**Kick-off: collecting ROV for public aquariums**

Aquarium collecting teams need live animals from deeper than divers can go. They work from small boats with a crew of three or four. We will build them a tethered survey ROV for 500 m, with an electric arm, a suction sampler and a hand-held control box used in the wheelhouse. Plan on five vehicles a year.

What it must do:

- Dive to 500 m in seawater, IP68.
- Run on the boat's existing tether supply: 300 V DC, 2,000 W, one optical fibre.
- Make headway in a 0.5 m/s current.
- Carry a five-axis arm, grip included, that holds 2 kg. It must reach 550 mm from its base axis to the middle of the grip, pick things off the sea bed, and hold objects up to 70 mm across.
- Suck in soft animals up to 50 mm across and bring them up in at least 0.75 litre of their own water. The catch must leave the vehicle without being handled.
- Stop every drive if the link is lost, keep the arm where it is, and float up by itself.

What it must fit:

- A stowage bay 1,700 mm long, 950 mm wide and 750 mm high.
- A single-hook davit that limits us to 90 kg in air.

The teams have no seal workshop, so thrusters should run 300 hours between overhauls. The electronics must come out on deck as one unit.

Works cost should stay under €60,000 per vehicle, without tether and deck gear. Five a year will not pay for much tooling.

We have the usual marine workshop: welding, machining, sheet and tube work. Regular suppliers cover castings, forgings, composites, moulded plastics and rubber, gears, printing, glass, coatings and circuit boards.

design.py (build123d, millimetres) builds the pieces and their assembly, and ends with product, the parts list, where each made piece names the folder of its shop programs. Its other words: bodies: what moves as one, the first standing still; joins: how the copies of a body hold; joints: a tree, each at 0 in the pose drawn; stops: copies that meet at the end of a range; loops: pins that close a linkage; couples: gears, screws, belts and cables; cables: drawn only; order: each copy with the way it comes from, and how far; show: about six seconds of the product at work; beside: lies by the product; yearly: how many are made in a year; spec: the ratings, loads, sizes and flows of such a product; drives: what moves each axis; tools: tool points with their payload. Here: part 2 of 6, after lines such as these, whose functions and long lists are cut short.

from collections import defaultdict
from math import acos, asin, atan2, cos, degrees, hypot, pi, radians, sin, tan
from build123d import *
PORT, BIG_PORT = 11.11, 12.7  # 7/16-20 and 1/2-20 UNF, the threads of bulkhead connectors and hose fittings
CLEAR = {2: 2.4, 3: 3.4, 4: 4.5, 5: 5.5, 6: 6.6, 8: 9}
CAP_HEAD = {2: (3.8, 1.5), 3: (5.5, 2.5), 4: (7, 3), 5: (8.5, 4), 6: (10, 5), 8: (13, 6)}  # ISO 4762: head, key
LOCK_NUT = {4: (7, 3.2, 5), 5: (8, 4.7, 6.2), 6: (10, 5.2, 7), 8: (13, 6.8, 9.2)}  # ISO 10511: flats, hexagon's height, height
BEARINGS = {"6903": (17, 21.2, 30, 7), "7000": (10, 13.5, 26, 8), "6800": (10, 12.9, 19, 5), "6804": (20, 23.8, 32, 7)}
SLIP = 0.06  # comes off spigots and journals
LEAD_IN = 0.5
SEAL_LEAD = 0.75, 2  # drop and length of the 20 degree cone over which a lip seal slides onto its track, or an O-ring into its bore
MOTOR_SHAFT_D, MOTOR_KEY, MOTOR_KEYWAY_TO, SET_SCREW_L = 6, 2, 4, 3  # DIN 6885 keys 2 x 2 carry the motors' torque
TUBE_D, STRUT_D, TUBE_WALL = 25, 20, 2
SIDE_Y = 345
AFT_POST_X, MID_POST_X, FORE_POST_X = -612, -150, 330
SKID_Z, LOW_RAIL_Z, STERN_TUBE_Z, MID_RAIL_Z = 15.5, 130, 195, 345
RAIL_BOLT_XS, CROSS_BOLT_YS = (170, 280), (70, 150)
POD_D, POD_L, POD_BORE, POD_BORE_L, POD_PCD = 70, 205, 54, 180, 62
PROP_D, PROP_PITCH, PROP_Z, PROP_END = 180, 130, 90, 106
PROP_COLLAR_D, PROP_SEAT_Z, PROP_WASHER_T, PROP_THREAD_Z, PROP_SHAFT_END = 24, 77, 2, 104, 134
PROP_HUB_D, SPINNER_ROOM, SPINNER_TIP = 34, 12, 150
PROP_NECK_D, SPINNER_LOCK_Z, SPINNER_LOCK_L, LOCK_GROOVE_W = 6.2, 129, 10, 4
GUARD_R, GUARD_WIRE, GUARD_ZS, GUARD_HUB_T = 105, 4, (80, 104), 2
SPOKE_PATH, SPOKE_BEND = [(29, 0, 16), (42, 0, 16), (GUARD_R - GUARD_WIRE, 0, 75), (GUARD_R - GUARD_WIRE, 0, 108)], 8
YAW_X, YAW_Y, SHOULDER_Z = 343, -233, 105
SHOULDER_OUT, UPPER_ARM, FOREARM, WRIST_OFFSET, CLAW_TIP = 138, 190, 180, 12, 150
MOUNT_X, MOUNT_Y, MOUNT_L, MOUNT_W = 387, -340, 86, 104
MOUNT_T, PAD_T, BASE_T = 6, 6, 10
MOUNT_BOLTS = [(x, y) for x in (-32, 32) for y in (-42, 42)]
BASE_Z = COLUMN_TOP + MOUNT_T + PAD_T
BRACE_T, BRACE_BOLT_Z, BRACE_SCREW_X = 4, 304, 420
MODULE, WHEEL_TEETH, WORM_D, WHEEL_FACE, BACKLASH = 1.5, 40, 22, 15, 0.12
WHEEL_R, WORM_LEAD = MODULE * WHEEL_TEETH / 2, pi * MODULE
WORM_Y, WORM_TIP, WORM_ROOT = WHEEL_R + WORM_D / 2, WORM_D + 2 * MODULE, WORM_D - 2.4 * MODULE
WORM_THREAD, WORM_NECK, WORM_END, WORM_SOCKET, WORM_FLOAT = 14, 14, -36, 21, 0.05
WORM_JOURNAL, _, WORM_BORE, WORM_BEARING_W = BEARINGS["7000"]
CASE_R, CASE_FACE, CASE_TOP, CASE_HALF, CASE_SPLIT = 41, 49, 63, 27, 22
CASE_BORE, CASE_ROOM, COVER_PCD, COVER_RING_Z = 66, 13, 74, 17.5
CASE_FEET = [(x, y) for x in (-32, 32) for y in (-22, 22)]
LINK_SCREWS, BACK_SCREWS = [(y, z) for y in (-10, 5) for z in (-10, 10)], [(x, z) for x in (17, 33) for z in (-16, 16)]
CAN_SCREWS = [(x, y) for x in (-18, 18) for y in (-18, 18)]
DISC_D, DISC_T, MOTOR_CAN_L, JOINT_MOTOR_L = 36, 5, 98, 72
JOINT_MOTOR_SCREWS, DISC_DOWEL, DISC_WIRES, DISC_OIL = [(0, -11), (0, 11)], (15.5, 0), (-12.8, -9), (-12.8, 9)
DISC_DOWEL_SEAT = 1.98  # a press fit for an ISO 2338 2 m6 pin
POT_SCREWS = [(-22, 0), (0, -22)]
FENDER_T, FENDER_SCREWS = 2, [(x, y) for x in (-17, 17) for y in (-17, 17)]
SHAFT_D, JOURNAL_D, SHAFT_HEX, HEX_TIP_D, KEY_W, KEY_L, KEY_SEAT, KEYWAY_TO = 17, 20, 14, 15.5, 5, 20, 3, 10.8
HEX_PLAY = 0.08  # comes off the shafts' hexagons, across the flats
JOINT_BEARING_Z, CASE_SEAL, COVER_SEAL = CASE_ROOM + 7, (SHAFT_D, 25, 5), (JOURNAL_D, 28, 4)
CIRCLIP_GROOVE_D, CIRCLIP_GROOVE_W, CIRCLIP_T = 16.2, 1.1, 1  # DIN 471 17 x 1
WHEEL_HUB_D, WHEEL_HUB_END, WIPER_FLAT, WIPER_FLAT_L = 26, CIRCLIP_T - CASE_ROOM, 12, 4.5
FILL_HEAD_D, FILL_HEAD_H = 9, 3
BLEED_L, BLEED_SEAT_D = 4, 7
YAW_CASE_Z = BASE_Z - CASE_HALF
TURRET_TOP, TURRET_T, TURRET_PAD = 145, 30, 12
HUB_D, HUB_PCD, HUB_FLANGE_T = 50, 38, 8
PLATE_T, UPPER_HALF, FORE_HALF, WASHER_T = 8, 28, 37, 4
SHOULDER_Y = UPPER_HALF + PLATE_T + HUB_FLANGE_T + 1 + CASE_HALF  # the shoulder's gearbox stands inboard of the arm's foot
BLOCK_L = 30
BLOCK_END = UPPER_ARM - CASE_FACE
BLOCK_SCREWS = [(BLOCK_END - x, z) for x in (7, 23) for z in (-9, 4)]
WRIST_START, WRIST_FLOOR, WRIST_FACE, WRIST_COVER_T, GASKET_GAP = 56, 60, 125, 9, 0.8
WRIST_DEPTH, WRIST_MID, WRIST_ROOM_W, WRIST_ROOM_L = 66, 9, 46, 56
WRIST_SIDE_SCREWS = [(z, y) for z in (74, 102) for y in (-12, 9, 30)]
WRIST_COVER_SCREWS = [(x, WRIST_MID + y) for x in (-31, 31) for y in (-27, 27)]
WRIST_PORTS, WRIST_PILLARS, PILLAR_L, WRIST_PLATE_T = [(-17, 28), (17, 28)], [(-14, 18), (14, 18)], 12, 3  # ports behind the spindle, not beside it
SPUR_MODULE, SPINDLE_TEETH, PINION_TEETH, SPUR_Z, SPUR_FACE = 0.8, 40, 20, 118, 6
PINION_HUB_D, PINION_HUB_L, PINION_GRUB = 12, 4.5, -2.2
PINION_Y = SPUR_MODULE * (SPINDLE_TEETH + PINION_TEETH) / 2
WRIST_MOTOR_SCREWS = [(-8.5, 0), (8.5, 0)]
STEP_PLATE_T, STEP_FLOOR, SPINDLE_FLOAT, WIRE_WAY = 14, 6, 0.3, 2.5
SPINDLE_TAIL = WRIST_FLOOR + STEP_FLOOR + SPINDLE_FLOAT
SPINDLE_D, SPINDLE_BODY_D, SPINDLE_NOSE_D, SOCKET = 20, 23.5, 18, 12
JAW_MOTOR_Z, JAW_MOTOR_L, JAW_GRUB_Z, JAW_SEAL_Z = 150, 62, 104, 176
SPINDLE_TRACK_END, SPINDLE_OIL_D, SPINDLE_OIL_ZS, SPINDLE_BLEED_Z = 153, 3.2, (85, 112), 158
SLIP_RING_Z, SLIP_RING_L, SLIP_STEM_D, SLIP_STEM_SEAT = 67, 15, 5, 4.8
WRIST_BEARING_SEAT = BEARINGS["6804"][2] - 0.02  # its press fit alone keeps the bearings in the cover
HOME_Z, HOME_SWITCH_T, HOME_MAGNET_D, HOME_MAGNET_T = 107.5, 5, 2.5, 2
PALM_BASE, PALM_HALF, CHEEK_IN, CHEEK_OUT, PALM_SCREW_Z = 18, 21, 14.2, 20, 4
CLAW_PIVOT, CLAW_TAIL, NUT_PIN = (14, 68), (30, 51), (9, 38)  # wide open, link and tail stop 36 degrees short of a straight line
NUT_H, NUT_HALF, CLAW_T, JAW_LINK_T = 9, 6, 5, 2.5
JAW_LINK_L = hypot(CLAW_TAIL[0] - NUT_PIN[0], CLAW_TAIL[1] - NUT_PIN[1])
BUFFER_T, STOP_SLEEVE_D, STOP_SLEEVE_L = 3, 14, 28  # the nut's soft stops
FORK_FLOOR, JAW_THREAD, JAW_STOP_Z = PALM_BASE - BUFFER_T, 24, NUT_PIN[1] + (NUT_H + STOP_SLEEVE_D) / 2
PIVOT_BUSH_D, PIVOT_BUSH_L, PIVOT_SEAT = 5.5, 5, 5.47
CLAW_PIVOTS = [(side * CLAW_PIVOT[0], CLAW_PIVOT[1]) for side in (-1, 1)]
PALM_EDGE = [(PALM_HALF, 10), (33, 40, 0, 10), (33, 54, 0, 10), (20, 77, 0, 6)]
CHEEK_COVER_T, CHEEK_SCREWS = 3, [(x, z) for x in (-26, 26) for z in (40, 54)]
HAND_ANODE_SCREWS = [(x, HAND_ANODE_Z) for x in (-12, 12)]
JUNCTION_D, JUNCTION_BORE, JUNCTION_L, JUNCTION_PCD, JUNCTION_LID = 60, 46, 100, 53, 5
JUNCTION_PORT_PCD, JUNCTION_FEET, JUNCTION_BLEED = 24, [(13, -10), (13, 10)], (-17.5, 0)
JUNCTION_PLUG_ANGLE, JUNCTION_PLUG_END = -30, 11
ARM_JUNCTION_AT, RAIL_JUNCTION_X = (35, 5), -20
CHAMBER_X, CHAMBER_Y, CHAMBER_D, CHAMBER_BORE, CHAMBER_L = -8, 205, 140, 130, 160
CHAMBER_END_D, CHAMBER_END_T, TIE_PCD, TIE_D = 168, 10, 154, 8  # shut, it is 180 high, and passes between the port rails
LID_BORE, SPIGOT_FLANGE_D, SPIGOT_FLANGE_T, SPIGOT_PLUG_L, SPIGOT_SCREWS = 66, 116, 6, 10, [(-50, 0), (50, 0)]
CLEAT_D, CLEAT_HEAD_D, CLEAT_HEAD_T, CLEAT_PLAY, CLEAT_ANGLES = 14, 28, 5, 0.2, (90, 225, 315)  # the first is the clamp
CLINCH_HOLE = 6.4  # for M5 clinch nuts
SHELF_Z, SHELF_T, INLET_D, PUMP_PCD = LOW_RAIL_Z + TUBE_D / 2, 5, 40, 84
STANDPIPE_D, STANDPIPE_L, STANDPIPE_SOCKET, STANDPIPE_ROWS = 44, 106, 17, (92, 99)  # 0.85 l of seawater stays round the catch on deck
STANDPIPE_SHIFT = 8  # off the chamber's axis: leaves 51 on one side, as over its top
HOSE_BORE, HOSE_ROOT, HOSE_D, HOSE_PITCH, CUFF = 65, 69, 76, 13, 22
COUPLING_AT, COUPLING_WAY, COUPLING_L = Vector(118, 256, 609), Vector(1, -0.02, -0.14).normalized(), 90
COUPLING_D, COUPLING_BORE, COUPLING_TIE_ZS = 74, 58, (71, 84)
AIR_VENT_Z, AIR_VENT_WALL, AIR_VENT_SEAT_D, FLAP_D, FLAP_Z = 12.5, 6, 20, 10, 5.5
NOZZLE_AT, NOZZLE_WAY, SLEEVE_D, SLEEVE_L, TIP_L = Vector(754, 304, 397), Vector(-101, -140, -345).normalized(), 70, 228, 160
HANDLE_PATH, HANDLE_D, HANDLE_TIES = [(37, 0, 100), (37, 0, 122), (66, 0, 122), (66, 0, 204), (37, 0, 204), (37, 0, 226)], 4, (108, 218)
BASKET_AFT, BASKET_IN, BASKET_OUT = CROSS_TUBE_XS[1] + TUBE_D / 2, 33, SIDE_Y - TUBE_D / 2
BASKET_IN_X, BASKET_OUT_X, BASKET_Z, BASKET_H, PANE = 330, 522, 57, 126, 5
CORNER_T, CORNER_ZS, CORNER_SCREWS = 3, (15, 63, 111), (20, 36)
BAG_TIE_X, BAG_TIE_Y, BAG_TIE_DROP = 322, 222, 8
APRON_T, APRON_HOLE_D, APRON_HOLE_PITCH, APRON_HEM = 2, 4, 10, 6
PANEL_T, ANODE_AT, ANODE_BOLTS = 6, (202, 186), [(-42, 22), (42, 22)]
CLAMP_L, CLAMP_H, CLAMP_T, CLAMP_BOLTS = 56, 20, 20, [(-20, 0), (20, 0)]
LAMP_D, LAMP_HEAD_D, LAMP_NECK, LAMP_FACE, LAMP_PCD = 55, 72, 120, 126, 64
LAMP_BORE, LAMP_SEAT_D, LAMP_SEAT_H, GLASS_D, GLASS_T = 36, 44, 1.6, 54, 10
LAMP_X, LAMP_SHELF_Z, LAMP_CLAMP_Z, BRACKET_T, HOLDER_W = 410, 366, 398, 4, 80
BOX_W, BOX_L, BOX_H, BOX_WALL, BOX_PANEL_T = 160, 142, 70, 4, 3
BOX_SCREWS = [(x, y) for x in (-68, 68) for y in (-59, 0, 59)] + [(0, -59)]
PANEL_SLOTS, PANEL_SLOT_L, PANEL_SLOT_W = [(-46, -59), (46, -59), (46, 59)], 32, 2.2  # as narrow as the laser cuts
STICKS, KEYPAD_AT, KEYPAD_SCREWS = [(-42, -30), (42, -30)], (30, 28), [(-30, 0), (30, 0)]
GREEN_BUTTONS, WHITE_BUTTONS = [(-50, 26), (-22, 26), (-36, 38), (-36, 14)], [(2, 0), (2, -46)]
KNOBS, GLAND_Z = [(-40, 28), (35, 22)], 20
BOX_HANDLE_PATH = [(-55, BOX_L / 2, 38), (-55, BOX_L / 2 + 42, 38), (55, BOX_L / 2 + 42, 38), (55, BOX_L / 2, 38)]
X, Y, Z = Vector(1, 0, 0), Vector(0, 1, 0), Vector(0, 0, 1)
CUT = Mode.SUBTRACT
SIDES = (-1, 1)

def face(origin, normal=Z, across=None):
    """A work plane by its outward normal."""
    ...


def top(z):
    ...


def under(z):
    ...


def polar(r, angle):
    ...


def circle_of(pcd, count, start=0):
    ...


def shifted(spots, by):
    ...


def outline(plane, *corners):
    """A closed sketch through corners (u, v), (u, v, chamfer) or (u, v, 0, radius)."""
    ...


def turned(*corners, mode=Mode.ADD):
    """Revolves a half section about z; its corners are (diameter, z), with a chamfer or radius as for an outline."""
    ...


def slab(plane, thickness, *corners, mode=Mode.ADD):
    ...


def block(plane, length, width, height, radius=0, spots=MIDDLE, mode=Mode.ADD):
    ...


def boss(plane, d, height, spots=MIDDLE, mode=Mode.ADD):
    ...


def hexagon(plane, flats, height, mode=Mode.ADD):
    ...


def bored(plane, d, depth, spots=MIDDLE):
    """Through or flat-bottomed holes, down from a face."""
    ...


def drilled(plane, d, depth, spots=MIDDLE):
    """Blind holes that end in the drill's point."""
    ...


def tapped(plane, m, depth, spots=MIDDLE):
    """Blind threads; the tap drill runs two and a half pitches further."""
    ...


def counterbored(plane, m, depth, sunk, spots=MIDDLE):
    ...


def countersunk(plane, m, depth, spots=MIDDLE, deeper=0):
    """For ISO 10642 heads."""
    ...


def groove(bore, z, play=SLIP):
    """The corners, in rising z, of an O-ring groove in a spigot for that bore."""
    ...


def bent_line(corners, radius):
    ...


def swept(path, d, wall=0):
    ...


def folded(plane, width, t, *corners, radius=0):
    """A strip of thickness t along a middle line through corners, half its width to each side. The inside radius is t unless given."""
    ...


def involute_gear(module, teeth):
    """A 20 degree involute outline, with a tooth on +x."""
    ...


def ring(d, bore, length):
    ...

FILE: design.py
def make_spinner():
    """Screwed onto the shaft's end, over the nut. The shaft runs both ways, so a set screw locks it in the shaft's groove."""
    roof = PROP_END + SPINNER_ROOM
    with BuildPart() as piece:
        turned((0, roof), (PROP_COLLAR_D + 1, roof), (PROP_COLLAR_D + 1, PROP_END), (PROP_HUB_D, PROP_END), (PROP_HUB_D, roof + 8, 0, 40), (12, SPINNER_TIP, 0, 7), (0, SPINNER_TIP))
        tapped(under(roof), 8, PROP_SHAFT_END + 2 - roof)
        bored(Plane.YZ.offset(PROP_HUB_D / 2), 3, PROP_HUB_D / 2, [(0, SPINNER_LOCK_Z)])
    return piece.part


def make_guard_hub():
    with BuildPart() as piece:
        add(ring(POD_D + 6, 53.4, GUARD_HUB_T))
        bored(top(GUARD_HUB_T), CLEAR[4], GUARD_HUB_T, circle_of(POD_PCD, 4))
    return piece.part


def make_guard_spoke():
    with BuildPart() as piece:
        swept(bent_line(SPOKE_PATH, SPOKE_BEND), GUARD_WIRE)
    return piece.part


def make_guard_strut():
    return disc(GUARD_WIRE, GUARD_ZS[1] - GUARD_ZS[0] + GUARD_WIRE)


def make_guard_ring():
    with BuildPart() as piece:
        Torus(GUARD_R, GUARD_WIRE / 2)
    return piece.part


# ================================================================ arm
def make_arm_base_plate():
    """Its origin is the yaw axis."""
    x, y = MOUNT_X - YAW_X, MOUNT_Y - YAW_Y
    aft, fore, out = x - MOUNT_L / 2, x + MOUNT_L / 2, y - MOUNT_W / 2
    with BuildPart() as piece:
        slab(top(0), BASE_T, (aft, out, 0, 4), (fore, out, 0, 4), (fore, out + MOUNT_W), (67, -35), (67, 37, 0, 30), (-CASE_R, 37, 0, 10), (-CASE_R, -35, 0, 10),
             (aft, out + MOUNT_W))
        bored(top(BASE_T), CLEAR[6], BASE_T, shifted(MOUNT_BOLTS, (x, y)))
        countersunk(top(BASE_T), 6, BASE_T, CASE_FEET)
        bored(top(BASE_T), 22, BASE_T)
        bored(top(BASE_T), 5, BASE_T, [(BRACE_SCREW_X - YAW_X, -SIDE_Y - YAW_Y)])
        countersunk(face((*ARM_JUNCTION_AT, 0), -Z), 4, BASE_T, JUNCTION_FEET)
    return piece.part


def make_mount_brace():
    """Its origin is where the front of the post meets the top of the base plate."""
    high, out, mid = BRACE_BOLT_Z - BASE_Z - BASE_T, BRACE_SCREW_X - FORE_POST_X - TUBE_D / 2, BRACE_T / 2
    with BuildPart() as piece:
        folded(Plane.XZ, 24, BRACE_T, (mid, high + 9), (mid, high - 18), (out - 22, mid), (out + 9, mid))
        bored(Plane.YZ.offset(BRACE_T), CLEAR[5], BRACE_T, [(0, high)])
        bored(top(BRACE_T), CLEAR[5], BRACE_T, [(out, 0)])
    return piece.part


def bearing_steps(way, bearing, seal):
    """The corners of the seats for a bearing and a shaft seal, from the gear room outward."""
    seat, (shaft, seal_d, seal_w) = BEARINGS[bearing][2], seal
    return [(seat, way * CASE_ROOM, LEAD_IN), (seat, way * JOINT_BEARING_Z), (seal_d, way * JOINT_BEARING_Z), (seal_d, way * (JOINT_BEARING_Z + seal_w)),
            (shaft + 1, way * (JOINT_BEARING_Z + seal_w)), (shaft + 1, way * CASE_HALF)]


MOTOR_FACE = face((CASE_FACE, WORM_Y, 0), X)
# One fill screw lies at the top of the gear room, whichever way the gearbox is mounted
FILL_FACES = [face((CASE_FACE - FILL_HEAD_H - 0.5, -2.5, 0), X), face((-CASE_R, 6, -9), -X)]
FENDER_FACE = face((0, -CASE_R, (CASE_SPLIT - CASE_HALF) / 2), -Y)


def make_gear_case():
    with BuildPart() as piece:
        slab(top(-CASE_HALF), CASE_HALF + CASE_SPLIT, (-CASE_R, -CASE_R, 0, 20), (CASE_FACE, -CASE_R, 0, 24), (CASE_FACE, CASE_TOP), (-CASE_R, CASE_TOP, 0, 14))
        turned((0, CASE_SPLIT), (CASE_BORE + 2, CASE_SPLIT), (CASE_BORE, CASE_SPLIT - 1), (CASE_BORE, -CASE_ROOM),
               *[step[:2] for step in bearing_steps(-1, "6903", CASE_SEAL)], (0, -CASE_HALF), mode=CUT)
        bored(MOTOR_FACE, WORM_BORE, CASE_FACE - WORM_END + WORM_FLOAT)
        bored(MOTOR_FACE, 18, CASE_FACE - WORM_END + 1)
        bored(MOTOR_FACE, 3.6, 37, [DISC_WIRES, DISC_OIL])
        for seat in FILL_FACES:
            bored(seat, 5, 16)
        boss(FILL_FACES[0], FILL_HEAD_D + 1, 2 * FILL_HEAD_H, mode=CUT)
        drilled(MOTOR_FACE, DISC_DOWEL_SEAT, 5, [DISC_DOWEL])
        tapped(MOTOR_FACE, 3, 8, CAN_SCREWS)
        tapped(Plane.YZ.offset(CASE_FACE), 5, 11.5, LINK_SCREWS)
        tapped(face(Y * CASE_TOP, Y), 5, 9, BACK_SCREWS)
        tapped(top(CASE_SPLIT), 3, 7, circle_of(COVER_PCD, 4, 45))
        tapped(top(-CASE_ROOM), 3, 7, POT_SCREWS)
        tapped(under(-CASE_HALF), 6, 12, CASE_FEET)
        tapped(FENDER_FACE, 4, 7.5, FENDER_SCREWS)
    return piece.part


def make_case_fender():
    """Takes the knocks on the gear case's exposed side."""
    with BuildPart() as piece:
        block(top(0), 44, 46, FENDER_T, 4)
        bored(top(FENDER_T), CLEAR[4], FENDER_T, FENDER_SCREWS)
    return piece.part


def make_gear_cover():
    with BuildPart() as piece:
        turned((CASE_BORE - SLIP, CASE_ROOM, LEAD_IN), *groove(CASE_BORE, COVER_RING_Z), (CASE_BORE - SLIP, CASE_SPLIT), (2 * CASE_R, CASE_SPLIT), (2 * CASE_R, CASE_HALF),
               *bearing_steps(1, "6804", COVER_SEAL)[::-1])
        counterbored(top(CASE_HALF), 3, CASE_HALF - CASE_SPLIT, 3, circle_of(COVER_PCD, 4, 45))
    return piece.part


def keyed_bore(plane, depth, d=MOTOR_SHAFT_D, width=MOTOR_KEY, to=MOTOR_KEYWAY_TO):
    """Down from a face, with a DIN 6885 keyway toward its x."""
    bored(plane, d, depth)
    block(plane.offset(-depth), to, width, depth, spots=[(to / 2, 0)], mode=CUT)


def half_thread(d):
    """Half the thickness of the worm's thread at a diameter, before backlash."""
    return WORM_LEAD / 4 - (d - WORM_D) / 2 * tan(radians(20))


def make_worm():
    far, near = WORM_END + WORM_BEARING_W, CASE_FACE - WORM_BEARING_W
    corners = ((WORM_ROOT, -1), (WORM_TIP + 0.4, -1), (WORM_TIP + 0.4, 1), (WORM_ROOT, 1))
    gap = outline(Plane.XZ, *[(d / 2, side * ((WORM_LEAD + BACKLASH) / 2 - half_thread(d))) for d, side in corners])
    one_turn = sweep(gap, Helix(WORM_LEAD, WORM_LEAD, WORM_D / 2), is_frenet=True)
    with BuildPart() as piece:
        turned((0, WORM_END), (WORM_JOURNAL, WORM_END, LEAD_IN), (WORM_JOURNAL, far), (WORM_NECK, far), (WORM_NECK, -WORM_THREAD), (WORM_TIP, -WORM_THREAD, 2),
               (WORM_TIP, WORM_THREAD, 2), (WORM_NECK, WORM_THREAD), (WORM_NECK, near), (WORM_JOURNAL, near), (WORM_JOURNAL, CASE_FACE, LEAD_IN), (0, CASE_FACE))
        for turn in range(-4, 4):
            add(Pos(0, 0, turn * WORM_LEAD) * one_turn, mode=CUT)
        keyed_bore(top(CASE_FACE), WORM_SOCKET)
    return piece.part


def wheel_flank(r, z, side):
    """A point on the flank of the wheel's tooth gap on +x: the furthest that the worm's thread reaches there as the two roll."""
    reach = []
    for turn in (radians(k / 2) for k in range(-70, 71)):
        toward = WORM_Y - r * cos(turn)
        if 2 * hypot(toward, z) <= WORM_TIP + MODULE / 2:
            along = r * sin(turn) - MODULE / 2 * atan2(z, toward)
            reach.append(side * (turn - along / WHEEL_R) + half_thread(2 * hypot(toward, z)) / WHEEL_R)
    return polar(r, side * degrees(max(reach)))


def make_worm_wheel():
    """Throated: its teeth wrap the worm, and touch it along a line."""
    half, rim = WHEEL_FACE / 2, 2 * WHEEL_R + 3 * MODULE
    with BuildPart() as gap:
        for z in (step * (half + 0.5) / 2 for step in range(-2, 3)):
            root, tip = WORM_Y - ((WORM_TIP / 2 + MODULE / 5) ** 2 - z ** 2) ** 0.5, rim / 2 + 0.1
            rise, fall = ([wheel_flank(r, z, side) for r in (root, (root + tip) / 2, tip)] for side in SIDES)
            with BuildSketch(top(z)):
                with BuildLine():
                    ThreePointArc(*rise)
                    Line(rise[2], fall[2])
                    ThreePointArc(*fall)
                    Line(fall[0], rise[0])
                make_face()
        loft()
    with BuildPart() as piece:
        turned((0, WHEEL_HUB_END), (WHEEL_HUB_D, WHEEL_HUB_END, 0.8), (WHEEL_HUB_D, -3), (48, -3), (48, -half), (rim, -half), (rim, half), (48, half), (48, 3),
               (WHEEL_HUB_D, 3), (WHEEL_HUB_D, CASE_ROOM, 1.2), (0, CASE_ROOM))
        Torus(WORM_Y, WORM_D / 2 - MODULE, mode=CUT)
        with PolarLocations(0, WHEEL_TEETH, 180 / WHEEL_TEETH):
            add(gap.part, mode=CUT)
        keyed_bore(top(CASE_ROOM), 2 * CASE_ROOM, SHAFT_D, KEY_W, KEYWAY_TO)
        block(top(WHEEL_HUB_END), 2, WHEEL_HUB_D, WIPER_FLAT_L, spots=[(-WIPER_FLAT - 1, 0)], mode=CUT)  # turns the potentiometer's wiper
    return piece.part


def make_motor_disc():
    with BuildPart() as piece:
        turned((14.2, 0), (DISC_D - SLIP, 0), (DISC_D - SLIP, DISC_T, 0.3), (14.2, DISC_T))
        countersunk(under(0), 3, DISC_T, JOINT_MOTOR_SCREWS)
        bored(top(DISC_T), 2, DISC_T, [DISC_DOWEL])
        bored(top(DISC_T), 2.5, DISC_T, [DISC_WIRES, DISC_OIL])
    return piece.part


def make_motor_can():
    with BuildPart() as piece:
        block(top(0), 44, 44, DISC_T, 4)
        turned((0, 0), (42, 0), (42, MOTOR_CAN_L, 2), (0, MOTOR_CAN_L))
        turned((0, 0), (41.2, 0), (41.2, 1.6), (DISC_D, 1.6), (DISC_D, DISC_T), (34, DISC_T), (34, MOTOR_CAN_L - 10), (0, MOTOR_CAN_L - 10), mode=CUT)
        bored(top(MOTOR_CAN_L), PORT, 10)
        bored(top(DISC_T), CLEAR[3], DISC_T, CAN_SCREWS)
    return piece.part


def key_seat():
    """For a DIN 6885 A key on +x."""
    with BuildSketch(Plane.YZ.offset(SHAFT_D / 2 - KEY_SEAT), mode=Mode.PRIVATE) as seat:
        SlotOverall(KEY_L, KEY_W, rotation=90)
    return seat.sketch


def geared_length():
    """The corners, in rising z, of an output shaft under the wheel. The step up to the cover's journal keeps the key seat off the seal, and leads the seal on."""
    low = WHEEL_HUB_END - CIRCLIP_GROOVE_W
    return [(SHAFT_D, low), (CIRCLIP_GROOVE_D, low), (CIRCLIP_GROOVE_D, WHEEL_HUB_END), (SHAFT_D, WHEEL_HUB_END), (SHAFT_D, CASE_ROOM), *seal_lead(JOURNAL_D, CASE_ROOM)]


def seal_lead(d, z, way=1):
    drop, lead = SEAL_LEAD
    return [(d - 2 * drop, z), (d, z + lead * way)][::way]


def flanged_shaft(end, *neck):
    """Its flange ends at z = end, in a hexagon that drives what is screwed to it."""
    with BuildPart() as piece:
        turned((0, -CASE_HALF), *seal_lead(SHAFT_D, -CASE_HALF), *geared_length(), *neck, (HUB_D, end - HUB_FLANGE_T, LEAD_IN), (HUB_D, end), (0, end))
        hexagon(top(end), SHAFT_HEX - HEX_PLAY, PLATE_T)
        extrude(key_seat(), KEY_W, mode=CUT)
        bored(top(end), 5, HUB_FLANGE_T, circle_of(HUB_PCD, 4, 45))
    return piece.part


def make_yaw_shaft():
    end, neck = YAW_CASE_Z - TURRET_TOP, CASE_HALF + 1
    return flanged_shaft(end, (JOURNAL_D, neck), (24, neck, 1), (24, end - HUB_FLANGE_T))


def make_shoulder_shaft():
    end = SHOULDER_Y - UPPER_HALF - PLATE_T
    return flanged_shaft(end, (JOURNAL_D, end - HUB_FLANGE_T))


def elbow_blank():
    end = FORE_HALF + PLATE_T
    with BuildPart() as piece:
        turned((0, -end), (HEX_TIP_D, -end, 1), *seal_lead(SHAFT_D, -FORE_HALF), *geared_length(), (JOURNAL_D, FORE_HALF), (HEX_TIP_D, FORE_HALF), (HEX_TIP_D, end, 1), (0, end))
    return piece.part


def make_elbow_shaft():
    """Round between the forearm's plates, with a hexagon in each."""
    with BuildPart() as piece:
        add(elbow_blank())
        for end in (top(FORE_HALF), under(-FORE_HALF)):
            with BuildSketch(end):
                Circle(JOURNAL_D / 2)
                RegularPolygon((SHAFT_HEX - HEX_PLAY) / 2, 6, major_radius=False, mode=CUT)
            extrude(amount=PLATE_T, mode=CUT)
            tapped(end.offset(PLATE_T), 5, 10)
        extrude(key_seat(), KEY_W, mode=CUT)
    return piece.part


def make_turret():
    """Its origin is on the yaw axis, level with the shoulder. It is cranked inboard, and leaves the middle free for the elbow's motor."""
    front, high, r = SHOULDER_OUT - CASE_TOP, TURRET_TOP - SHOULDER_Z, HUB_D / 2
    back, end = front - TURRET_PAD, SHOULDER_Y + 24
    with BuildPart() as piece:
        slab(top(high - TURRET_T), TURRET_T, (-r, -r, 0, 20), (r, -r, 0, 30), (front, 35, 0, 20), (front, end), (back, end, 0, 3), (back, 48, 0, 7), (20, r, 0, 20),
             (-r, r, 0, 20))
        hexagon(top(high - TURRET_T), SHAFT_HEX, TURRET_T, CUT)
        counterbored(under(high - TURRET_T), 5, TURRET_T, TURRET_T - TURRET_PAD, circle_of(HUB_PCD, 4, 45))
        bored(Plane.YZ.offset(front), CLEAR[5], TURRET_PAD, [(SHOULDER_Y + across, up) for up, across in BACK_SCREWS])
    return piece.part


def make_foot_hub():
    with BuildPart() as piece:
        add(ring(HUB_D, 25, 2 * UPPER_HALF))
        bored(under(0), CLEAR[5], 2 * UPPER_HALF, circle_of(HUB_PCD, 4, 45))
    return piece.part


def make_outer_arm_plate():
    r, end = HUB_D / 2 + 1, UPPER_ARM + 26
    with BuildPart() as piece:
        slab(top(0), PLATE_T, (-r, -r, 0, r - 1), (20, -r, 0, 30), (60, -16, 0, 40), (155, -16, 0, 40), (175, -20, 0, 40), (end, -20, 0, 18),
             (end, 52, 0, 20), (100, 52, 0, 40), (30, r, 0, 40), (-r, r, 0, r - 1))
        bored(top(PLATE_T), JOURNAL_D + 2, PLATE_T, [(UPPER_ARM, 0)])
        bored(top(PLATE_T), CLEAR[5], PLATE_T, circle_of(HUB_PCD, 4, 45))
        counterbored(top(PLATE_T), 5, PLATE_T, 5, BLOCK_SCREWS)
    return piece.part


def make_inner_arm_plate():
    with BuildPart() as piece:
        add(make_outer_arm_plate())
        mirror(about=Plane.XZ, mode=Mode.REPLACE)
        hexagon(top(0), SHAFT_HEX, PLATE_T, CUT)
    return piece.part

def make_cross_block():
    with BuildPart() as piece:
        slab(Plane.XZ.offset(-UPPER_HALF), 2 * UPPER_HALF, (BLOCK_END - BLOCK_L, -16, 1), (BLOCK_END, -16), (BLOCK_END, 11), (BLOCK_END - BLOCK_L, 11, 1))
        bored(Plane.YZ.offset(BLOCK_END), CLEAR[5], BLOCK_L, [(z, y) for y, z in LINK_SCREWS])
        tapped(Plane.XZ.offset(UPPER_HALF), 5, 10.5, BLOCK_SCREWS)
        tapped(face((0, UPPER_HALF, 0), Y), 5, 10.5, [(x, -z) for x, z in BLOCK_SCREWS])
    return piece.part


def make_forearm_plate():
    front, back = (WRIST_OFFSET + WRIST_MID + side * WRIST_DEPTH / 2 for side in SIDES)
    with BuildPart() as piece:
        slab(top(0), PLATE_T, (-20, -20, 0, 18), (WRIST_START, front), (WRIST_FACE - 4, front, 0, 4), (WRIST_FACE - 4, back, 0, 4), (WRIST_START, back, 0, 20), (-20, 16, 0, 18))
        hexagon(top(0), SHAFT_HEX, PLATE_T, CUT)
        bored(top(PLATE_T), CLEAR[5], PLATE_T, shifted(WRIST_SIDE_SCREWS, (0, WRIST_OFFSET)))
    return piece.part


def wrist_block(z, height):
    block(top(z), 2 * FORE_HALF, WRIST_DEPTH, height, 5, [(0, WRIST_MID)])


def wrist_room(z, height):
    block(top(z), WRIST_ROOM_W, WRIST_ROOM_L, height, 10, [(0, WRIST_MID)], CUT)


def make_wrist_case():
    rim = WRIST_FACE - GASKET_GAP
    with BuildPart() as piece:
        wrist_block(WRIST_START, rim - WRIST_START)
        wrist_room(WRIST_FLOOR, rim - WRIST_FLOOR)
        tapped(top(rim), 4, 9, WRIST_COVER_SCREWS)
        for side in SIDES:
            tapped(face((side * FORE_HALF, 0, 0), X * side), 5, 9.5, [(y, side * z) for z, y in WRIST_SIDE_SCREWS])
    return piece.part


def make_wrist_gasket():
    with BuildPart() as piece:
        wrist_block(0, 1)
        wrist_room(0, 1)
        bored(top(1), CLEAR[4], 1, WRIST_COVER_SCREWS)
    return piece.part


def make_wrist_cover():
    with BuildPart() as piece:
        wrist_block(0, WRIST_COVER_T)
        boss(top(0), 40, 20)
        turned((0, 0), (WRIST_BEARING_SEAT + 2 * LEAD_IN, 0), (WRIST_BEARING_SEAT, LEAD_IN), (WRIST_BEARING_SEAT, 14), (28, 14), (28, 18), (21, 18), (21, 20), (0, 20), mode=CUT)
        bored(top(WRIST_COVER_T), CLEAR[4], WRIST_COVER_T, WRIST_COVER_SCREWS)
        bored(top(WRIST_COVER_T), PORT, WRIST_COVER_T, WRIST_PORTS)
        tapped(under(0), 3, 6, [(x, -y) for x, y in WRIST_PILLARS])
    return piece.part


def make_wrist_motor_plate():
    with BuildPart() as piece:
        slab(top(0), WRIST_PLATE_T, (-19, 13, 0, 3), (19, 13, 0, 3), (19, 22, 0, 3), (7, 34, 0, 3), (-7, 34, 0, 3), (-19, 22, 0, 3))
        bored(top(WRIST_PLATE_T), 10, WRIST_PLATE_T, [(0, PINION_Y)])
        bored(top(WRIST_PLATE_T), CLEAR[3], WRIST_PLATE_T, WRIST_PILLARS)
        bored(top(WRIST_PLATE_T), CLEAR[2], WRIST_PLATE_T, shifted(WRIST_MOTOR_SCREWS, (0, PINION_Y)))
    return piece.part


HOME_FACE = face((-SPINDLE_BODY_D / 2, 0, HOME_Z), -X)
SPINDLE_BLEED = face((SPINDLE_NOSE_D / 2 - 1, 0, SPINDLE_BLEED_Z), X)


def make_wrist_spindle():
    """The wrist's oil enters behind and beside the jaw motor, and is bled ahead of it. The nose is stepped down, so that its cross holes pass the seal untouched."""
    tail, body, nose = SPINDLE_TAIL, WRIST_FLOOR + STEP_PLATE_T + 1, FOREARM + SOCKET
    with BuildPart() as piece:
        extrude(top(SPUR_Z) * involute_gear(SPUR_MODULE, SPINDLE_TEETH), SPUR_FACE, dir=Z)
        turned((0, tail), (SPINDLE_D - SLIP, tail, LEAD_IN), (SPINDLE_D - SLIP, body), (SPINDLE_BODY_D, body), (SPINDLE_BODY_D, WRIST_FACE), (SPINDLE_D, WRIST_FACE),
               *seal_lead(SPINDLE_D, SPINDLE_TRACK_END, -1), (SPINDLE_NOSE_D, SPINDLE_TRACK_END), (SPINDLE_NOSE_D, nose, LEAD_IN), (0, nose))
        turned((0, tail), (16, tail), (16, JAW_MOTOR_Z), (8, JAW_MOTOR_Z), (8, nose - 12), (9, nose - 11), (9, nose - 5), (14, nose - 5), (14, nose), (0, nose), mode=CUT)
        bored(Plane.YZ.offset(12), 3, 12, [(0, JAW_GRUB_Z)])
        bored(Plane.YZ.offset(12), 4, 24, [(0, FOREARM + PALM_SCREW_Z)])
        drilled(HOME_FACE, HOME_MAGNET_D, HOME_MAGNET_T)
        bored(Plane.YZ.offset(12), SPINDLE_OIL_D, 24, [(0, z) for z in SPINDLE_OIL_ZS])
        boss(SPINDLE_BLEED, BLEED_SEAT_D, 2, mode=CUT)
        bored(SPINDLE_BLEED, 3, BLEED_L + 1)
    return piece.part


def make_wrist_pinion():
    with BuildPart() as piece:
        extrude(involute_gear(SPUR_MODULE, PINION_TEETH), SPUR_FACE, dir=Z)
        boss(under(0), PINION_HUB_D, PINION_HUB_L)
        keyed_bore(top(SPUR_FACE), SPUR_FACE + PINION_HUB_L)
        bored(face((-PINION_HUB_D / 2, 0, PINION_GRUB), -X), 3, PINION_HUB_D / 2)
    return piece.part


def make_spindle_thrust_plate():
    """The plain bearing of the spindle's tail, 62 behind its ball bearings. It holds the slip ring's stem, whose wires leave by the groove underneath."""
    with BuildPart() as piece:
        block(top(0), WRIST_ROOM_W - SLIP, WRIST_ROOM_L - SLIP, STEP_PLATE_T, 10, [(0, WRIST_MID)])
        bored(top(STEP_PLATE_T), SPINDLE_D, STEP_PLATE_T - STEP_FLOOR)
        bored(top(STEP_FLOOR), SLIP_STEM_SEAT, STEP_FLOOR)
        block(top(0), 38, 22, STEP_PLATE_T, 6, [(0, PINION_Y)], CUT)
        block(top(0), 8, PINION_Y, WIRE_WAY, 3.5, [(0, PINION_Y / 2 - 4)], CUT)
    return piece.part


def make_screw_washer():
    return ring(13.6, 8.3, 1)


def make_jaw_screw():
    tail, collar, thread = JAW_MOTOR_Z + 2, FOREARM + SOCKET - 4, FOREARM + PALM_BASE
    with BuildPart() as piece:
        turned((0, tail), (7.2, tail, 0.3), (7.2, SPINDLE_BLEED_Z + 2), (8 - SLIP, SPINDLE_BLEED_Z + 3),  # the oil passes round its tail
               (8 - SLIP, JAW_SEAL_Z - 1), (5.6, JAW_SEAL_Z - 1), (5.6, JAW_SEAL_Z + 1), (8 - SLIP, JAW_SEAL_Z + 1),
               (8 - SLIP, collar), (13, collar), (13, collar + 2.9), (8, collar + 2.9), (8, thread - 2.5), (6.2, thread - 2.5), (6.2, thread),
               (8, thread), (8, thread + JAW_THREAD, 1), (0, thread + JAW_THREAD))
        block(top(tail), 2.1, 10, 5, mode=CUT)  # takes the gearmotor's tang
    return piece.part


def make_jaw_nut():
    with BuildPart() as piece:
        block(top(-NUT_H / 2), 26, 2 * NUT_HALF, NUT_H, 1)
        bored(top(NUT_H / 2), 8, NUT_H)
        bored(Plane.XZ.offset(NUT_HALF), 3.03, 2 * NUT_HALF, [(side * NUT_PIN[0], 0) for side in SIDES])
    return piece.part


CHEEKS = [face(Y * side * CHEEK_OUT, Y * side, -X * side) for side in SIDES]


def both_halves(edge):
    return [*edge, *[(-x, *rest) for x, *rest in edge[::-1]]]


def make_palm():
    with BuildPart() as piece:
        slab(Plane.XZ.offset(-CHEEK_OUT), 2 * CHEEK_OUT, *both_halves([(PALM_HALF, 0), *PALM_EDGE]))
        block(top(FORK_FLOOR), 80, 2 * CHEEK_IN, 70, mode=CUT)
        turned((0, 0), (SPINDLE_NOSE_D + 1, 0), (SPINDLE_NOSE_D, LEAD_IN), (SPINDLE_NOSE_D, SOCKET), (8.2, SOCKET), (8.2, FORK_FLOOR), (0, FORK_FLOOR), mode=CUT)
        bored(CHEEKS[0], PIVOT_SEAT, 2 * CHEEK_OUT, CLAW_PIVOTS)
        bored(CHEEKS[0], 4.97, 2 * CHEEK_OUT, [(0, JAW_STOP_Z)])
        bored(Plane.YZ.offset(PALM_HALF), 4.2, 2 * PALM_HALF, [(0, PALM_SCREW_Z)])
        for cheek, spots in zip(CHEEKS, (CHEEK_SCREWS, HAND_ANODE_SCREWS)):
            bored(cheek, 3, CHEEK_OUT - CHEEK_IN, spots)
    return piece.part


def make_cheek_cover():
    """On the cheek that slides over the sea bed."""
    with BuildPart() as piece:
        slab(top(0), CHEEK_COVER_T, *both_halves(PALM_EDGE))
        bored(top(CHEEK_COVER_T), CLEAR[3], CHEEK_COVER_T, CHEEK_SCREWS)
    return piece.part


def make_jaw_buffer():
    """Gives 0.5 under the nut, so the motor's run-on adds 0.1 N m to the 0.4 N m with which the jaw opens."""
    return ring(20, 8.6, BUFFER_T)


def make_claw():
    """Drawn shut, with the gripper's axis along y."""
    heel, throat, tip = (18.5, 63), (9.5, 73), [(-2, CLAW_TIP), (-2, CLAW_TIP - 3)]
    with BuildPart() as piece:
        with BuildSketch():
            SlotCenterPoint((Vector(CLAW_PIVOT) + Vector(CLAW_TAIL)) / 2, CLAW_TAIL, 10)
            with Locations(CLAW_PIVOT):
                Circle(7)
            with BuildLine():
                ThreePointArc(heel, (39, 112), tip[0])
                Line(*tip)
                ThreePointArc(tip[1], (30, 111), throat)
                Line(throat, heel)
            make_face()
        extrude(amount=CLAW_T, dir=Z)
        bored(top(CLAW_T), 3.98, CLAW_T, [CLAW_PIVOT])
        bored(top(CLAW_T), 3.03, CLAW_T, [CLAW_TAIL])
    return piece.part


def make_jaw_link():
    with BuildPart() as piece:
        with BuildSketch():
            SlotCenterPoint((JAW_LINK_L / 2, 0), (0, 0), 8)
        extrude(amount=JAW_LINK_T, dir=Z)
        bored(top(JAW_LINK_T), 2.98, JAW_LINK_T, [(0, 0), (JAW_LINK_L, 0)])
    return piece.part


def make_shaft_washer():
    with BuildPart() as piece:
        turned((0, 0), (20, 0), (20, WASHER_T, 1), (0, WASHER_T))
        countersunk(top(WASHER_T), 5, WASHER_T)
    return piece.part


JUNCTION_PLUG_WAY = Vector(polar(1, JUNCTION_PLUG_ANGLE))
JUNCTION_PLUGS = [face(JUNCTION_PLUG_WAY * (JUNCTION_D / 2 - 1) + Z * z, JUNCTION_PLUG_WAY) for z in (JUNCTION_PLUG_END, JUNCTION_L - JUNCTION_PLUG_END)]


def make_junction_tube():
    """Its oil is sampled for water at the two screws in its side."""
    with BuildPart() as piece:
        turned((JUNCTION_BORE, 0, 0.8), (JUNCTION_D, 0), (JUNCTION_D, JUNCTION_L), (JUNCTION_BORE, JUNCTION_L, 0.8))
        for end in (top(JUNCTION_L), under(0)):
            tapped(end, 3, 9, circle_of(JUNCTION_PCD, 4, 45))
        for seat in JUNCTION_PLUGS:
            boss(seat, BLEED_SEAT_D, 2, mode=CUT)
            bored(seat, 3, (JUNCTION_D - JUNCTION_BORE) / 2)
    return piece.part


def junction_end():
    turned((0, -8), (JUNCTION_BORE - SLIP, -8, LEAD_IN), *groove(JUNCTION_BORE, -4), (JUNCTION_BORE - SLIP, 0), (JUNCTION_D + 4, 0), (JUNCTION_D + 4, JUNCTION_LID, LEAD_IN),
           (0, JUNCTION_LID))
    counterbored(top(JUNCTION_LID), 3, JUNCTION_LID, 3, circle_of(JUNCTION_PCD, 4, 45))


def make_junction_lid():
    with BuildPart() as piece:
        junction_end()
        bored(top(JUNCTION_LID), PORT, 15, circle_of(JUNCTION_PORT_PCD, 3))
        bored(top(JUNCTION_LID), 5, 15, [JUNCTION_BLEED])
    return piece.part


def make_junction_foot():
    with BuildPart() as piece:
        junction_end()
        tapped(top(JUNCTION_LID), 4, 7.5, JUNCTION_FEET)
    return piece.part


# ================================================================ sampler and basket
def make_chamber():
    """A 20 degree cone in each mouth leads in the O-ring of base or lid (ISO 3601-2)."""
    drop, lead = SEAL_LEAD
    mouth = CHAMBER_BORE + 2 * drop
    with BuildPart() as piece:
        turned((CHAMBER_BORE, lead), (mouth, 0), (CHAMBER_D, 0), (CHAMBER_D, CHAMBER_L), (mouth, CHAMBER_L), (CHAMBER_BORE, CHAMBER_L - lead))
    return piece.part


TIE_RODS = circle_of(TIE_PCD, 3, 60)


def chamber_end(*middle):
    """A flange on z = 0 with its sealed spigot below; middle is the rest of the half section."""
    turned((CHAMBER_BORE - SLIP, -10, 1), *groove(CHAMBER_BORE, -5), (CHAMBER_BORE - SLIP, 0), (CHAMBER_END_D, 0), (CHAMBER_END_D, CHAMBER_END_T, 1), *middle)
    countersunk(top(CHAMBER_END_T), 4, CHAMBER_END_T, TIE_RODS)


def make_chamber_lid():
    """The catch is poured out through its bore."""
    with BuildPart() as piece:
        chamber_end((LID_BORE, CHAMBER_END_T, 1), (LID_BORE, -10, 3))
        tapped(top(CHAMBER_END_T), 5, 12, SPIGOT_SCREWS)
    return piece.part


def make_tie_rod():
    with BuildPart() as piece:
        boss(top(0), TIE_D, CHAMBER_L)
        for end in (under(0), top(CHAMBER_L)):
            tapped(end, 4, 8)
    return piece.part


def make_hose_spigot():
    """Stays on the hose: two thumb screws free it from the lid."""
    end = SPIGOT_FLANGE_T + CUFF
    with BuildPart() as piece:
        turned((COUPLING_BORE, -SPIGOT_PLUG_L), (LID_BORE - 0.2, -SPIGOT_PLUG_L, 1), *groove(LID_BORE, -SPIGOT_PLUG_L / 2, 0.2), (LID_BORE - 0.2, 0), (SPIGOT_FLANGE_D, 0),
               (SPIGOT_FLANGE_D, SPIGOT_FLANGE_T, 1), (HOSE_BORE, SPIGOT_FLANGE_T), (HOSE_BORE, end, 1), (COUPLING_BORE, end))
        bored(top(SPIGOT_FLANGE_T), CLEAR[5], SPIGOT_FLANGE_T, SPIGOT_SCREWS)
    return piece.part


def cleat(shank):
    """Its shank centres the chamber's base over the pump, and its head lies over the flange."""
    with BuildPart() as piece:
        turned((CLEAR[5], 0), (CLEAT_D, 0), (CLEAT_D, shank), (CLEAT_HEAD_D, shank, 1), (CLEAT_HEAD_D, shank + CLEAT_HEAD_T), (CLEAR[5], shank + CLEAT_HEAD_T))
    return piece.part


def make_chamber_cleat():
    return cleat(CHAMBER_END_T + CLEAT_PLAY)


def make_chamber_clamp():
    return cleat(CHAMBER_END_T - CLEAT_PLAY)


def make_chamber_base():
    with BuildPart() as piece:
        chamber_end((0, CHAMBER_END_T), (0, -10))
        bored(under(-10), STANDPIPE_D - 0.12, STANDPIPE_SOCKET, [(STANDPIPE_SHIFT, 0)])
        bored(top(CHAMBER_END_T), INLET_D, CHAMBER_END_T + 10 - STANDPIPE_SOCKET)  # over the pump's inlet
    return piece.part


def make_standpipe():
    """The pump draws through the sieve at its top, so the chamber keeps its water when it leaves the sea."""
    bore = STANDPIPE_D - 6
    with BuildPart() as piece:
        turned((bore, 0), (STANDPIPE_D, 0, LEAD_IN), (STANDPIPE_D, STANDPIPE_L, 0, 3), (0, STANDPIPE_L), (0, STANDPIPE_L - 3), (bore, STANDPIPE_L - 3))
        for way in map(Vector, circle_of(2, 16)[:8]):
            bored(face(way * STANDPIPE_D / 2, way, Z), 5, STANDPIPE_D, [(z, 0) for z in STANDPIPE_ROWS])
    return piece.part


AIR_VENT_SEAT = face((COUPLING_BORE / 2 + AIR_VENT_WALL, 0, AIR_VENT_Z), X)


def make_hose_coupling():
    """It lies at the crest of the hose, with +x up."""
    ribs = [corner for z in (33, 43, 53) for corner in ((80, z), (76, z), (76, z + 4), (80, z + 4))]
    with BuildPart() as piece:
        turned((COUPLING_BORE, -CUFF), (HOSE_BORE, -CUFF, 1), (HOSE_BORE, 0), (COUPLING_D, 0), (COUPLING_D, 25), (80, 25, 1), *ribs, (80, COUPLING_L - 25, 1),
               (COUPLING_D, COUPLING_L - 25), (COUPLING_D, COUPLING_L), (HOSE_BORE, COUPLING_L), (HOSE_BORE, COUPLING_L + CUFF, 1), (COUPLING_BORE, COUPLING_L + CUFF))
        boss(AIR_VENT_SEAT, AIR_VENT_SEAT_D, AIR_VENT_WALL, mode=CUT)
        bored(AIR_VENT_SEAT, PORT, 2 * AIR_VENT_WALL)
    return piece.part


def make_nozzle_sleeve():
    with BuildPart() as piece:
        turned((60, -CUFF), (HOSE_BORE, -CUFF, LEAD_IN), (HOSE_BORE, 0), (SLEEVE_D, 0), (SLEEVE_D, SLEEVE_L), (HOSE_BORE, SLEEVE_L),
               (HOSE_BORE, SLEEVE_L + CUFF, LEAD_IN), (60, SLEEVE_L + CUFF))
    return piece.part


def make_nozzle_handle():
    with BuildPart() as piece:
        swept(bent_line(HANDLE_PATH, 2 * HANDLE_D), HANDLE_D)
    return piece.part


BASKET_FRONT = Vector(BASKET_OUT_X - BASKET_IN_X, BASKET_OUT - BASKET_IN)


def make_basket_floor():
    step, slope = 15, BASKET_FRONT.X / BASKET_FRONT.Y
    drains = [(x, y) for y in range(BASKET_IN + 17, int(BASKET_OUT) - 12, step) for x in range(int(BASKET_AFT) + 16, BASKET_IN_X, step)
              if x < BASKET_IN_X - 16 - (y - BASKET_IN) / 3]
    with BuildPart() as piece:
        with BuildSketch():
            Polygon((BASKET_AFT, BASKET_IN), (BASKET_IN_X + PANE * hypot(1, slope), BASKET_IN), (BASKET_OUT_X + PANE * hypot(1, slope), BASKET_OUT),
                    (BASKET_AFT, BASKET_OUT), align=None)
            with Locations(*drains):
                Circle(4.5, mode=CUT)
        extrude(amount=PANE)
    return piece.part


def make_basket_apron():
    """The cement is run in through the row of holes along each edge."""
    corners = [(BASKET_IN_X - 6, BASKET_IN + 7), (BASKET_IN_X + 3, BASKET_IN + 7), (BASKET_OUT_X - 6, BASKET_OUT - 6, 0, 2), (BASKET_IN_X - 102, BASKET_OUT - 6, 0, 2)]
    ends = [Vector(corner[:2]) for corner in corners]
    with BuildPart() as piece:
        slab(top(0), APRON_T, *corners)
        for start, end in zip(ends[1:], ends[2:] + ends[:1]):
            row = range(2 * APRON_HOLE_PITCH, int((end - start).length) - 2 * APRON_HOLE_PITCH, APRON_HOLE_PITCH)
            bored(face(start + Z * APRON_T, Z, end - start), APRON_HOLE_D, APRON_T, [(along, APRON_HEM) for along in row])
    return piece.part


BASKET_TIP = Vector(BASKET_OUT_X, BASKET_OUT) - BASKET_FRONT * PANE / BASKET_FRONT.Y
CORNER_LEGS = [face((0, 0, 0), Y, -X), face((0, 0, 0), BASKET_FRONT.cross(Z), -BASKET_FRONT)]


def make_corner_bracket():
    """Its origin is the inside corner of the basket's tip."""
    side, front = CORNER_LEGS
    knee = -(side.z_dir + front.z_dir) * CORNER_T / 2 / (1 + side.z_dir.dot(front.z_dir))
    first, last = (leg.from_local_coords((44, 0, -CORNER_T / 2)) for leg in CORNER_LEGS)
    with BuildPart() as piece:
        folded(Plane.XY, 16, CORNER_T, first, knee, last)
        for leg in CORNER_LEGS:
            bored(leg, 3, CORNER_T, [(along, 0) for along in CORNER_SCREWS])
    return piece.part


def basket_wall(length, bolts=(), tip=None, tie=None, rim=((0, BASKET_H, 0, 2),)):
    with BuildPart() as piece:
        slab(top(0), PANE, (0, 0), (length, 0), (length, BASKET_H, 0, 2), *rim)
        if bolts:
            bored(top(PANE), 6, PANE, [(at, LOW_RAIL_Z - BASKET_Z) for at in bolts])
        if tip:
            bored(top(PANE), 3.6, PANE, [(tip - along, z) for along in CORNER_SCREWS for z in CORNER_ZS])
        if tie:
            bored(top(PANE), 5, PANE, [(tie, BASKET_H - BAG_TIE_DROP)])
    return piece.part


def make_basket_back():
    return basket_wall(BASKET_OUT - BASKET_IN - 2 * PANE, [y - BASKET_IN - PANE for y in CROSS_BOLT_YS], tie=BAG_TIE_Y - BASKET_IN - PANE)


def make_basket_outer_side():
    steps = [(378, BASKET_H, 0, 5), (313, 170, 0, 5), (253, 170, 0, 5), (222, 223, 0, 5), (0, 223, 0, 2)]
    return basket_wall(BASKET_OUT_X - BASKET_AFT - 3.5, [x - BASKET_AFT for x in RAIL_BOLT_XS], BASKET_TIP.X - BASKET_AFT, rim=steps)


def make_basket_inner_side():
    return basket_wall(BASKET_IN_X - BASKET_AFT, tie=BAG_TIE_X - BASKET_AFT)


def make_basket_front():
    return basket_wall(round(BASKET_FRONT.length), tip=(BASKET_TIP - Vector(BASKET_IN_X, BASKET_IN)).length)


def make_side_panel():
    with BuildPart() as piece:
        slab(top(0), PANEL_T, (80, 116, 0, 4), (297, 116, 0, 4), (297, 448, 0, 4), (120, 448, 0, 4), (120, 290), (80, 240, 0, 20))
        bored(top(PANEL_T), 6, PANEL_T, [(x, z) for x in RAIL_BOLT_XS for z in (LOW_RAIL_Z, MID_RAIL_Z)] + shifted(ANODE_BOLTS, ANODE_AT))
    return piece.part


# ================================================================ lamps and hand box
def make_clamp_half():
    """For a frame tube along y; a pair stands 1 apart."""
    with BuildPart() as piece:
        slab(Plane.XZ.offset(-CLAMP_T / 2), CLAMP_T, (-CLAMP_L / 2, 0.5), (CLAMP_L / 2, 0.5), (CLAMP_L / 2, CLAMP_H, 0, 2), (-CLAMP_L / 2, CLAMP_H, 0, 2))
        bored(Plane.XZ.offset(CLAMP_T), TUBE_D, 2 * CLAMP_T)
        bored(top(CLAMP_H), CLEAR[5], CLAMP_H, CLAMP_BOLTS)
    return piece.part


def make_lamp_bracket():
    reach, high = LAMP_X - FORE_POST_X - CLAMP_H, LAMP_CLAMP_Z - LAMP_SHELF_Z
    with BuildPart() as piece:
        folded(Plane.XZ, CLAMP_L, BRACKET_T, (BRACKET_T / 2, high + 10), (BRACKET_T / 2, BRACKET_T / 2), (reach + 14, BRACKET_T / 2))
        slab(top(0), 60, (0, -CLAMP_L / 2), (22, -CLAMP_L / 2), (reach + 14, -20, 0, 8), (reach + 14, 20, 0, 8), (22, CLAMP_L / 2), (0, CLAMP_L / 2), mode=Mode.INTERSECT)
        bored(Plane.YZ.offset(BRACKET_T), CLEAR[5], BRACKET_T, shifted(CLAMP_BOLTS, (0, high)))
        bored(top(BRACKET_T), CLEAR[6], BRACKET_T, [(reach, 0)])
    return piece.part


def make_lamp_holder():
    """A slit block: the pivot screw enters at +y, and the pinch screw crosses the slit at -y."""
    half = HOLDER_W / 2
    with BuildPart() as piece:
        slab(top(-CLAMP_T / 2), CLAMP_T, (-15, -half), (15, -half), (15, -29), (half - 4, -20, 0, 3), (half - 4, half, 0, 3), (4 - half, half, 0, 3), (4 - half, -20, 0, 3), (-15, -29))
        bored(top(CLAMP_T), LAMP_D, 2 * CLAMP_T)
        block(top(-CLAMP_T), 3, half, 2 * CLAMP_T, spots=[(0, -half)], mode=CUT)
        bored(face((0, half, 0), Y), 6, half)
        bored(face((15, 6 - half, 0), X), CLEAR[4], 30)
    return piece.part


def make_lamp_body():
    with BuildPart() as piece:
        turned((0, 0), (LAMP_D, 0, 2), (LAMP_D, LAMP_NECK), (LAMP_HEAD_D, LAMP_NECK, LEAD_IN), (LAMP_HEAD_D, LAMP_FACE), (LAMP_SEAT_D, LAMP_FACE),
               (LAMP_SEAT_D, LAMP_FACE + LAMP_SEAT_H), (LAMP_BORE, LAMP_FACE + LAMP_SEAT_H), (LAMP_BORE, 12), (0, 12))
        bored(under(0), PORT, 12)
        bored(top(LAMP_FACE), CLEAR[3], LAMP_FACE - LAMP_NECK, circle_of(LAMP_PCD, 4, 45))
    return piece.part


def make_lamp_bezel():
    lip = LAMP_SEAT_H + GLASS_T + 0.8
    with BuildPart() as piece:
        turned((GLASS_D + 0.3, 0, LEAD_IN), (LAMP_HEAD_D, 0), (LAMP_HEAD_D, 21, 1.5), (58, 21), (48, lip + 2), (48, lip), (GLASS_D + 0.3, lip))
        tapped(under(0), 3, 7.5, circle_of(LAMP_PCD, 4, 45))
    return piece.part


def make_glass_cushion():
    return ring(GLASS_D, 48, 1)


KNOB_FACE, GLAND_FACE = face((-BOX_W / 2, 0, 0), -X, -Y), face((0, BOX_L / 2, GLAND_Z), Y)


def make_hand_box():
    w, l, seat = BOX_W - 2 * BOX_WALL, BOX_L - 2 * BOX_WALL, BOX_H - BOX_PANEL_T
    with BuildPart() as piece:
        block(top(0), BOX_W, BOX_L, BOX_H, 4)
        for z, less in ((BOX_WALL, 0), (seat - 24, 0), (seat - 10, 24), (seat, 24)):
            with BuildSketch(top(z)):
                Rectangle(w - less, l - less)
        loft(ruled=True, mode=CUT)
        block(top(seat), BOX_W - 13.4, BOX_L - 13.4, BOX_PANEL_T, 2, mode=CUT)
        bored(top(seat), 2.3, 9, BOX_SCREWS)
        bored(face((0, BOX_L / 2, 0), Y), CLEAR[3], 8, [(x, -z) for x, _, z in BOX_HANDLE_PATH[::3]])
        bored(KNOB_FACE, 10.4, BOX_WALL, KNOBS)
        bored(GLAND_FACE, 16.4, BOX_WALL)
    return piece.part


def make_hand_box_panel():
    with BuildPart() as piece:
        block(top(0), BOX_W - 14, BOX_L - 14, BOX_PANEL_T, 2)
        bored(top(BOX_PANEL_T), CLEAR[3], BOX_PANEL_T, BOX_SCREWS + shifted(KEYPAD_SCREWS, KEYPAD_AT))
        bored(top(BOX_PANEL_T), 22.3, BOX_PANEL_T, STICKS)
        bored(top(BOX_PANEL_T), 12.2, BOX_PANEL_T, GREEN_BUTTONS + WHITE_BUTTONS)
        block(top(0), 30, 10, BOX_PANEL_T, 2, [KEYPAD_AT], CUT)
        block(top(0), PANEL_SLOT_L, PANEL_SLOT_W, BOX_PANEL_T, spots=PANEL_SLOTS, mode=CUT)  # over the box's ledge, to lever the panel out
    return piece.part


def make_hand_box_handle():
    with BuildPart() as piece:
        swept(bent_line(BOX_HANDLE_PATH, 12), 6)
        for end in BOX_HANDLE_PATH[::3]:
            tapped(face(end, -Y), 3, 7.5)
    return piece.part


# ================================================================ standard parts
def make_cap_screw(m, length):
    head, key = CAP_HEAD[m]
    with BuildPart() as piece:
        turned((0, -length), (m, -length, 0.12 * m), (m, 0), (head, 0), (head, m, 0.09 * m), (0, m))
        hexagon(top(0.45 * m), key, m, CUT)
    return piece.part


def make_countersunk_screw(m, length):
    with BuildPart() as piece:
        turned((0, -length), (m, -length, 0.1 * m), (m, -0.62 * m), (2.24 * m, 0), (0, 0))
        hexagon(top(-0.44 * m), (m + 1) / 2, m, CUT)
    return piece.part


def make_set_screw(length=SET_SCREW_L):
    with BuildPart() as piece:
        turned((0, -length), (3, -length, 0.36), (3, 0), (0, 0))
        hexagon(top(-1.56), 1.5, 2, CUT)
    return piece.part


def make_panel_screw():
    with BuildPart() as piece:
        turned((0, -9.5), (0.6, -9.5), (2.9, -7.2), (2.9, 0), (5.5, 0), (5.5, 2.4, 1), (0, 2.4))
    return piece.part


def make_lock_nut(m):
    flats, body, height = LOCK_NUT[m]
    with BuildPart() as piece:
        hexagon(top(0), flats, body)
        turned((0, body), (0.94 * flats, body), (0.8 * flats, height), (0, height))
        bored(top(height), m, height)
    return piece.part


def make_thumb_screw(length):
    with BuildPart() as piece:
        turned((0, -length), (5, -length, 0.6), (5, 0), (10, 0), (10, 7.5), (20, 7.5, 0.4), (20, 11.5, 0.4), (0, 11.5))
    return piece.part


def make_clinch_nut():
    with BuildPart() as piece:
        turned((5, -0.9), (CLINCH_HOLE, -0.9), (CLINCH_HOLE, 0), (8.7, 0), (8.7, 2), (5, 2))
    return piece.part


def make_dowel(d, length):
    with BuildPart() as piece:
        turned((0, 0), (d, 0, d / 10), (d, length, d / 10), (0, length))
    return piece.part


def make_key():
    with BuildPart() as piece:
        extrude(key_seat(), KEY_W)
    return piece.part

def make_circlip():
    with BuildPart() as piece:
        add(ring(20.8, CIRCLIP_GROOVE_D, CIRCLIP_T))
        block(top(0), 3.8, 8, CIRCLIP_T, 1, [(-10, 0)])
        block(top(0), 8, 1, CIRCLIP_T, spots=[(-10, 0)], mode=CUT)
        bored(top(CIRCLIP_T), 1.7, CIRCLIP_T, [(-10, side * 2.2) for side in SIDES])
    return piece.part


def make_o_ring(bore, cord):
    with BuildPart() as piece:
        Torus((bore + cord) / 2, cord / 2)
    return piece.part


def raceway(size, gap=0):
    """The corners between a bearing's rings. An angular-contact bearing takes thrust on its inner ring's high shoulder, at z = 0."""
    _, split, _, width = BEARINGS[size]
    shoulder = [(split + gap + 4, 0), (split + gap + 4, width / 2), (split + gap, width / 2)]
    return [*(shoulder if size == "7000" else [(split + gap, 0)]), (split + gap, width)]
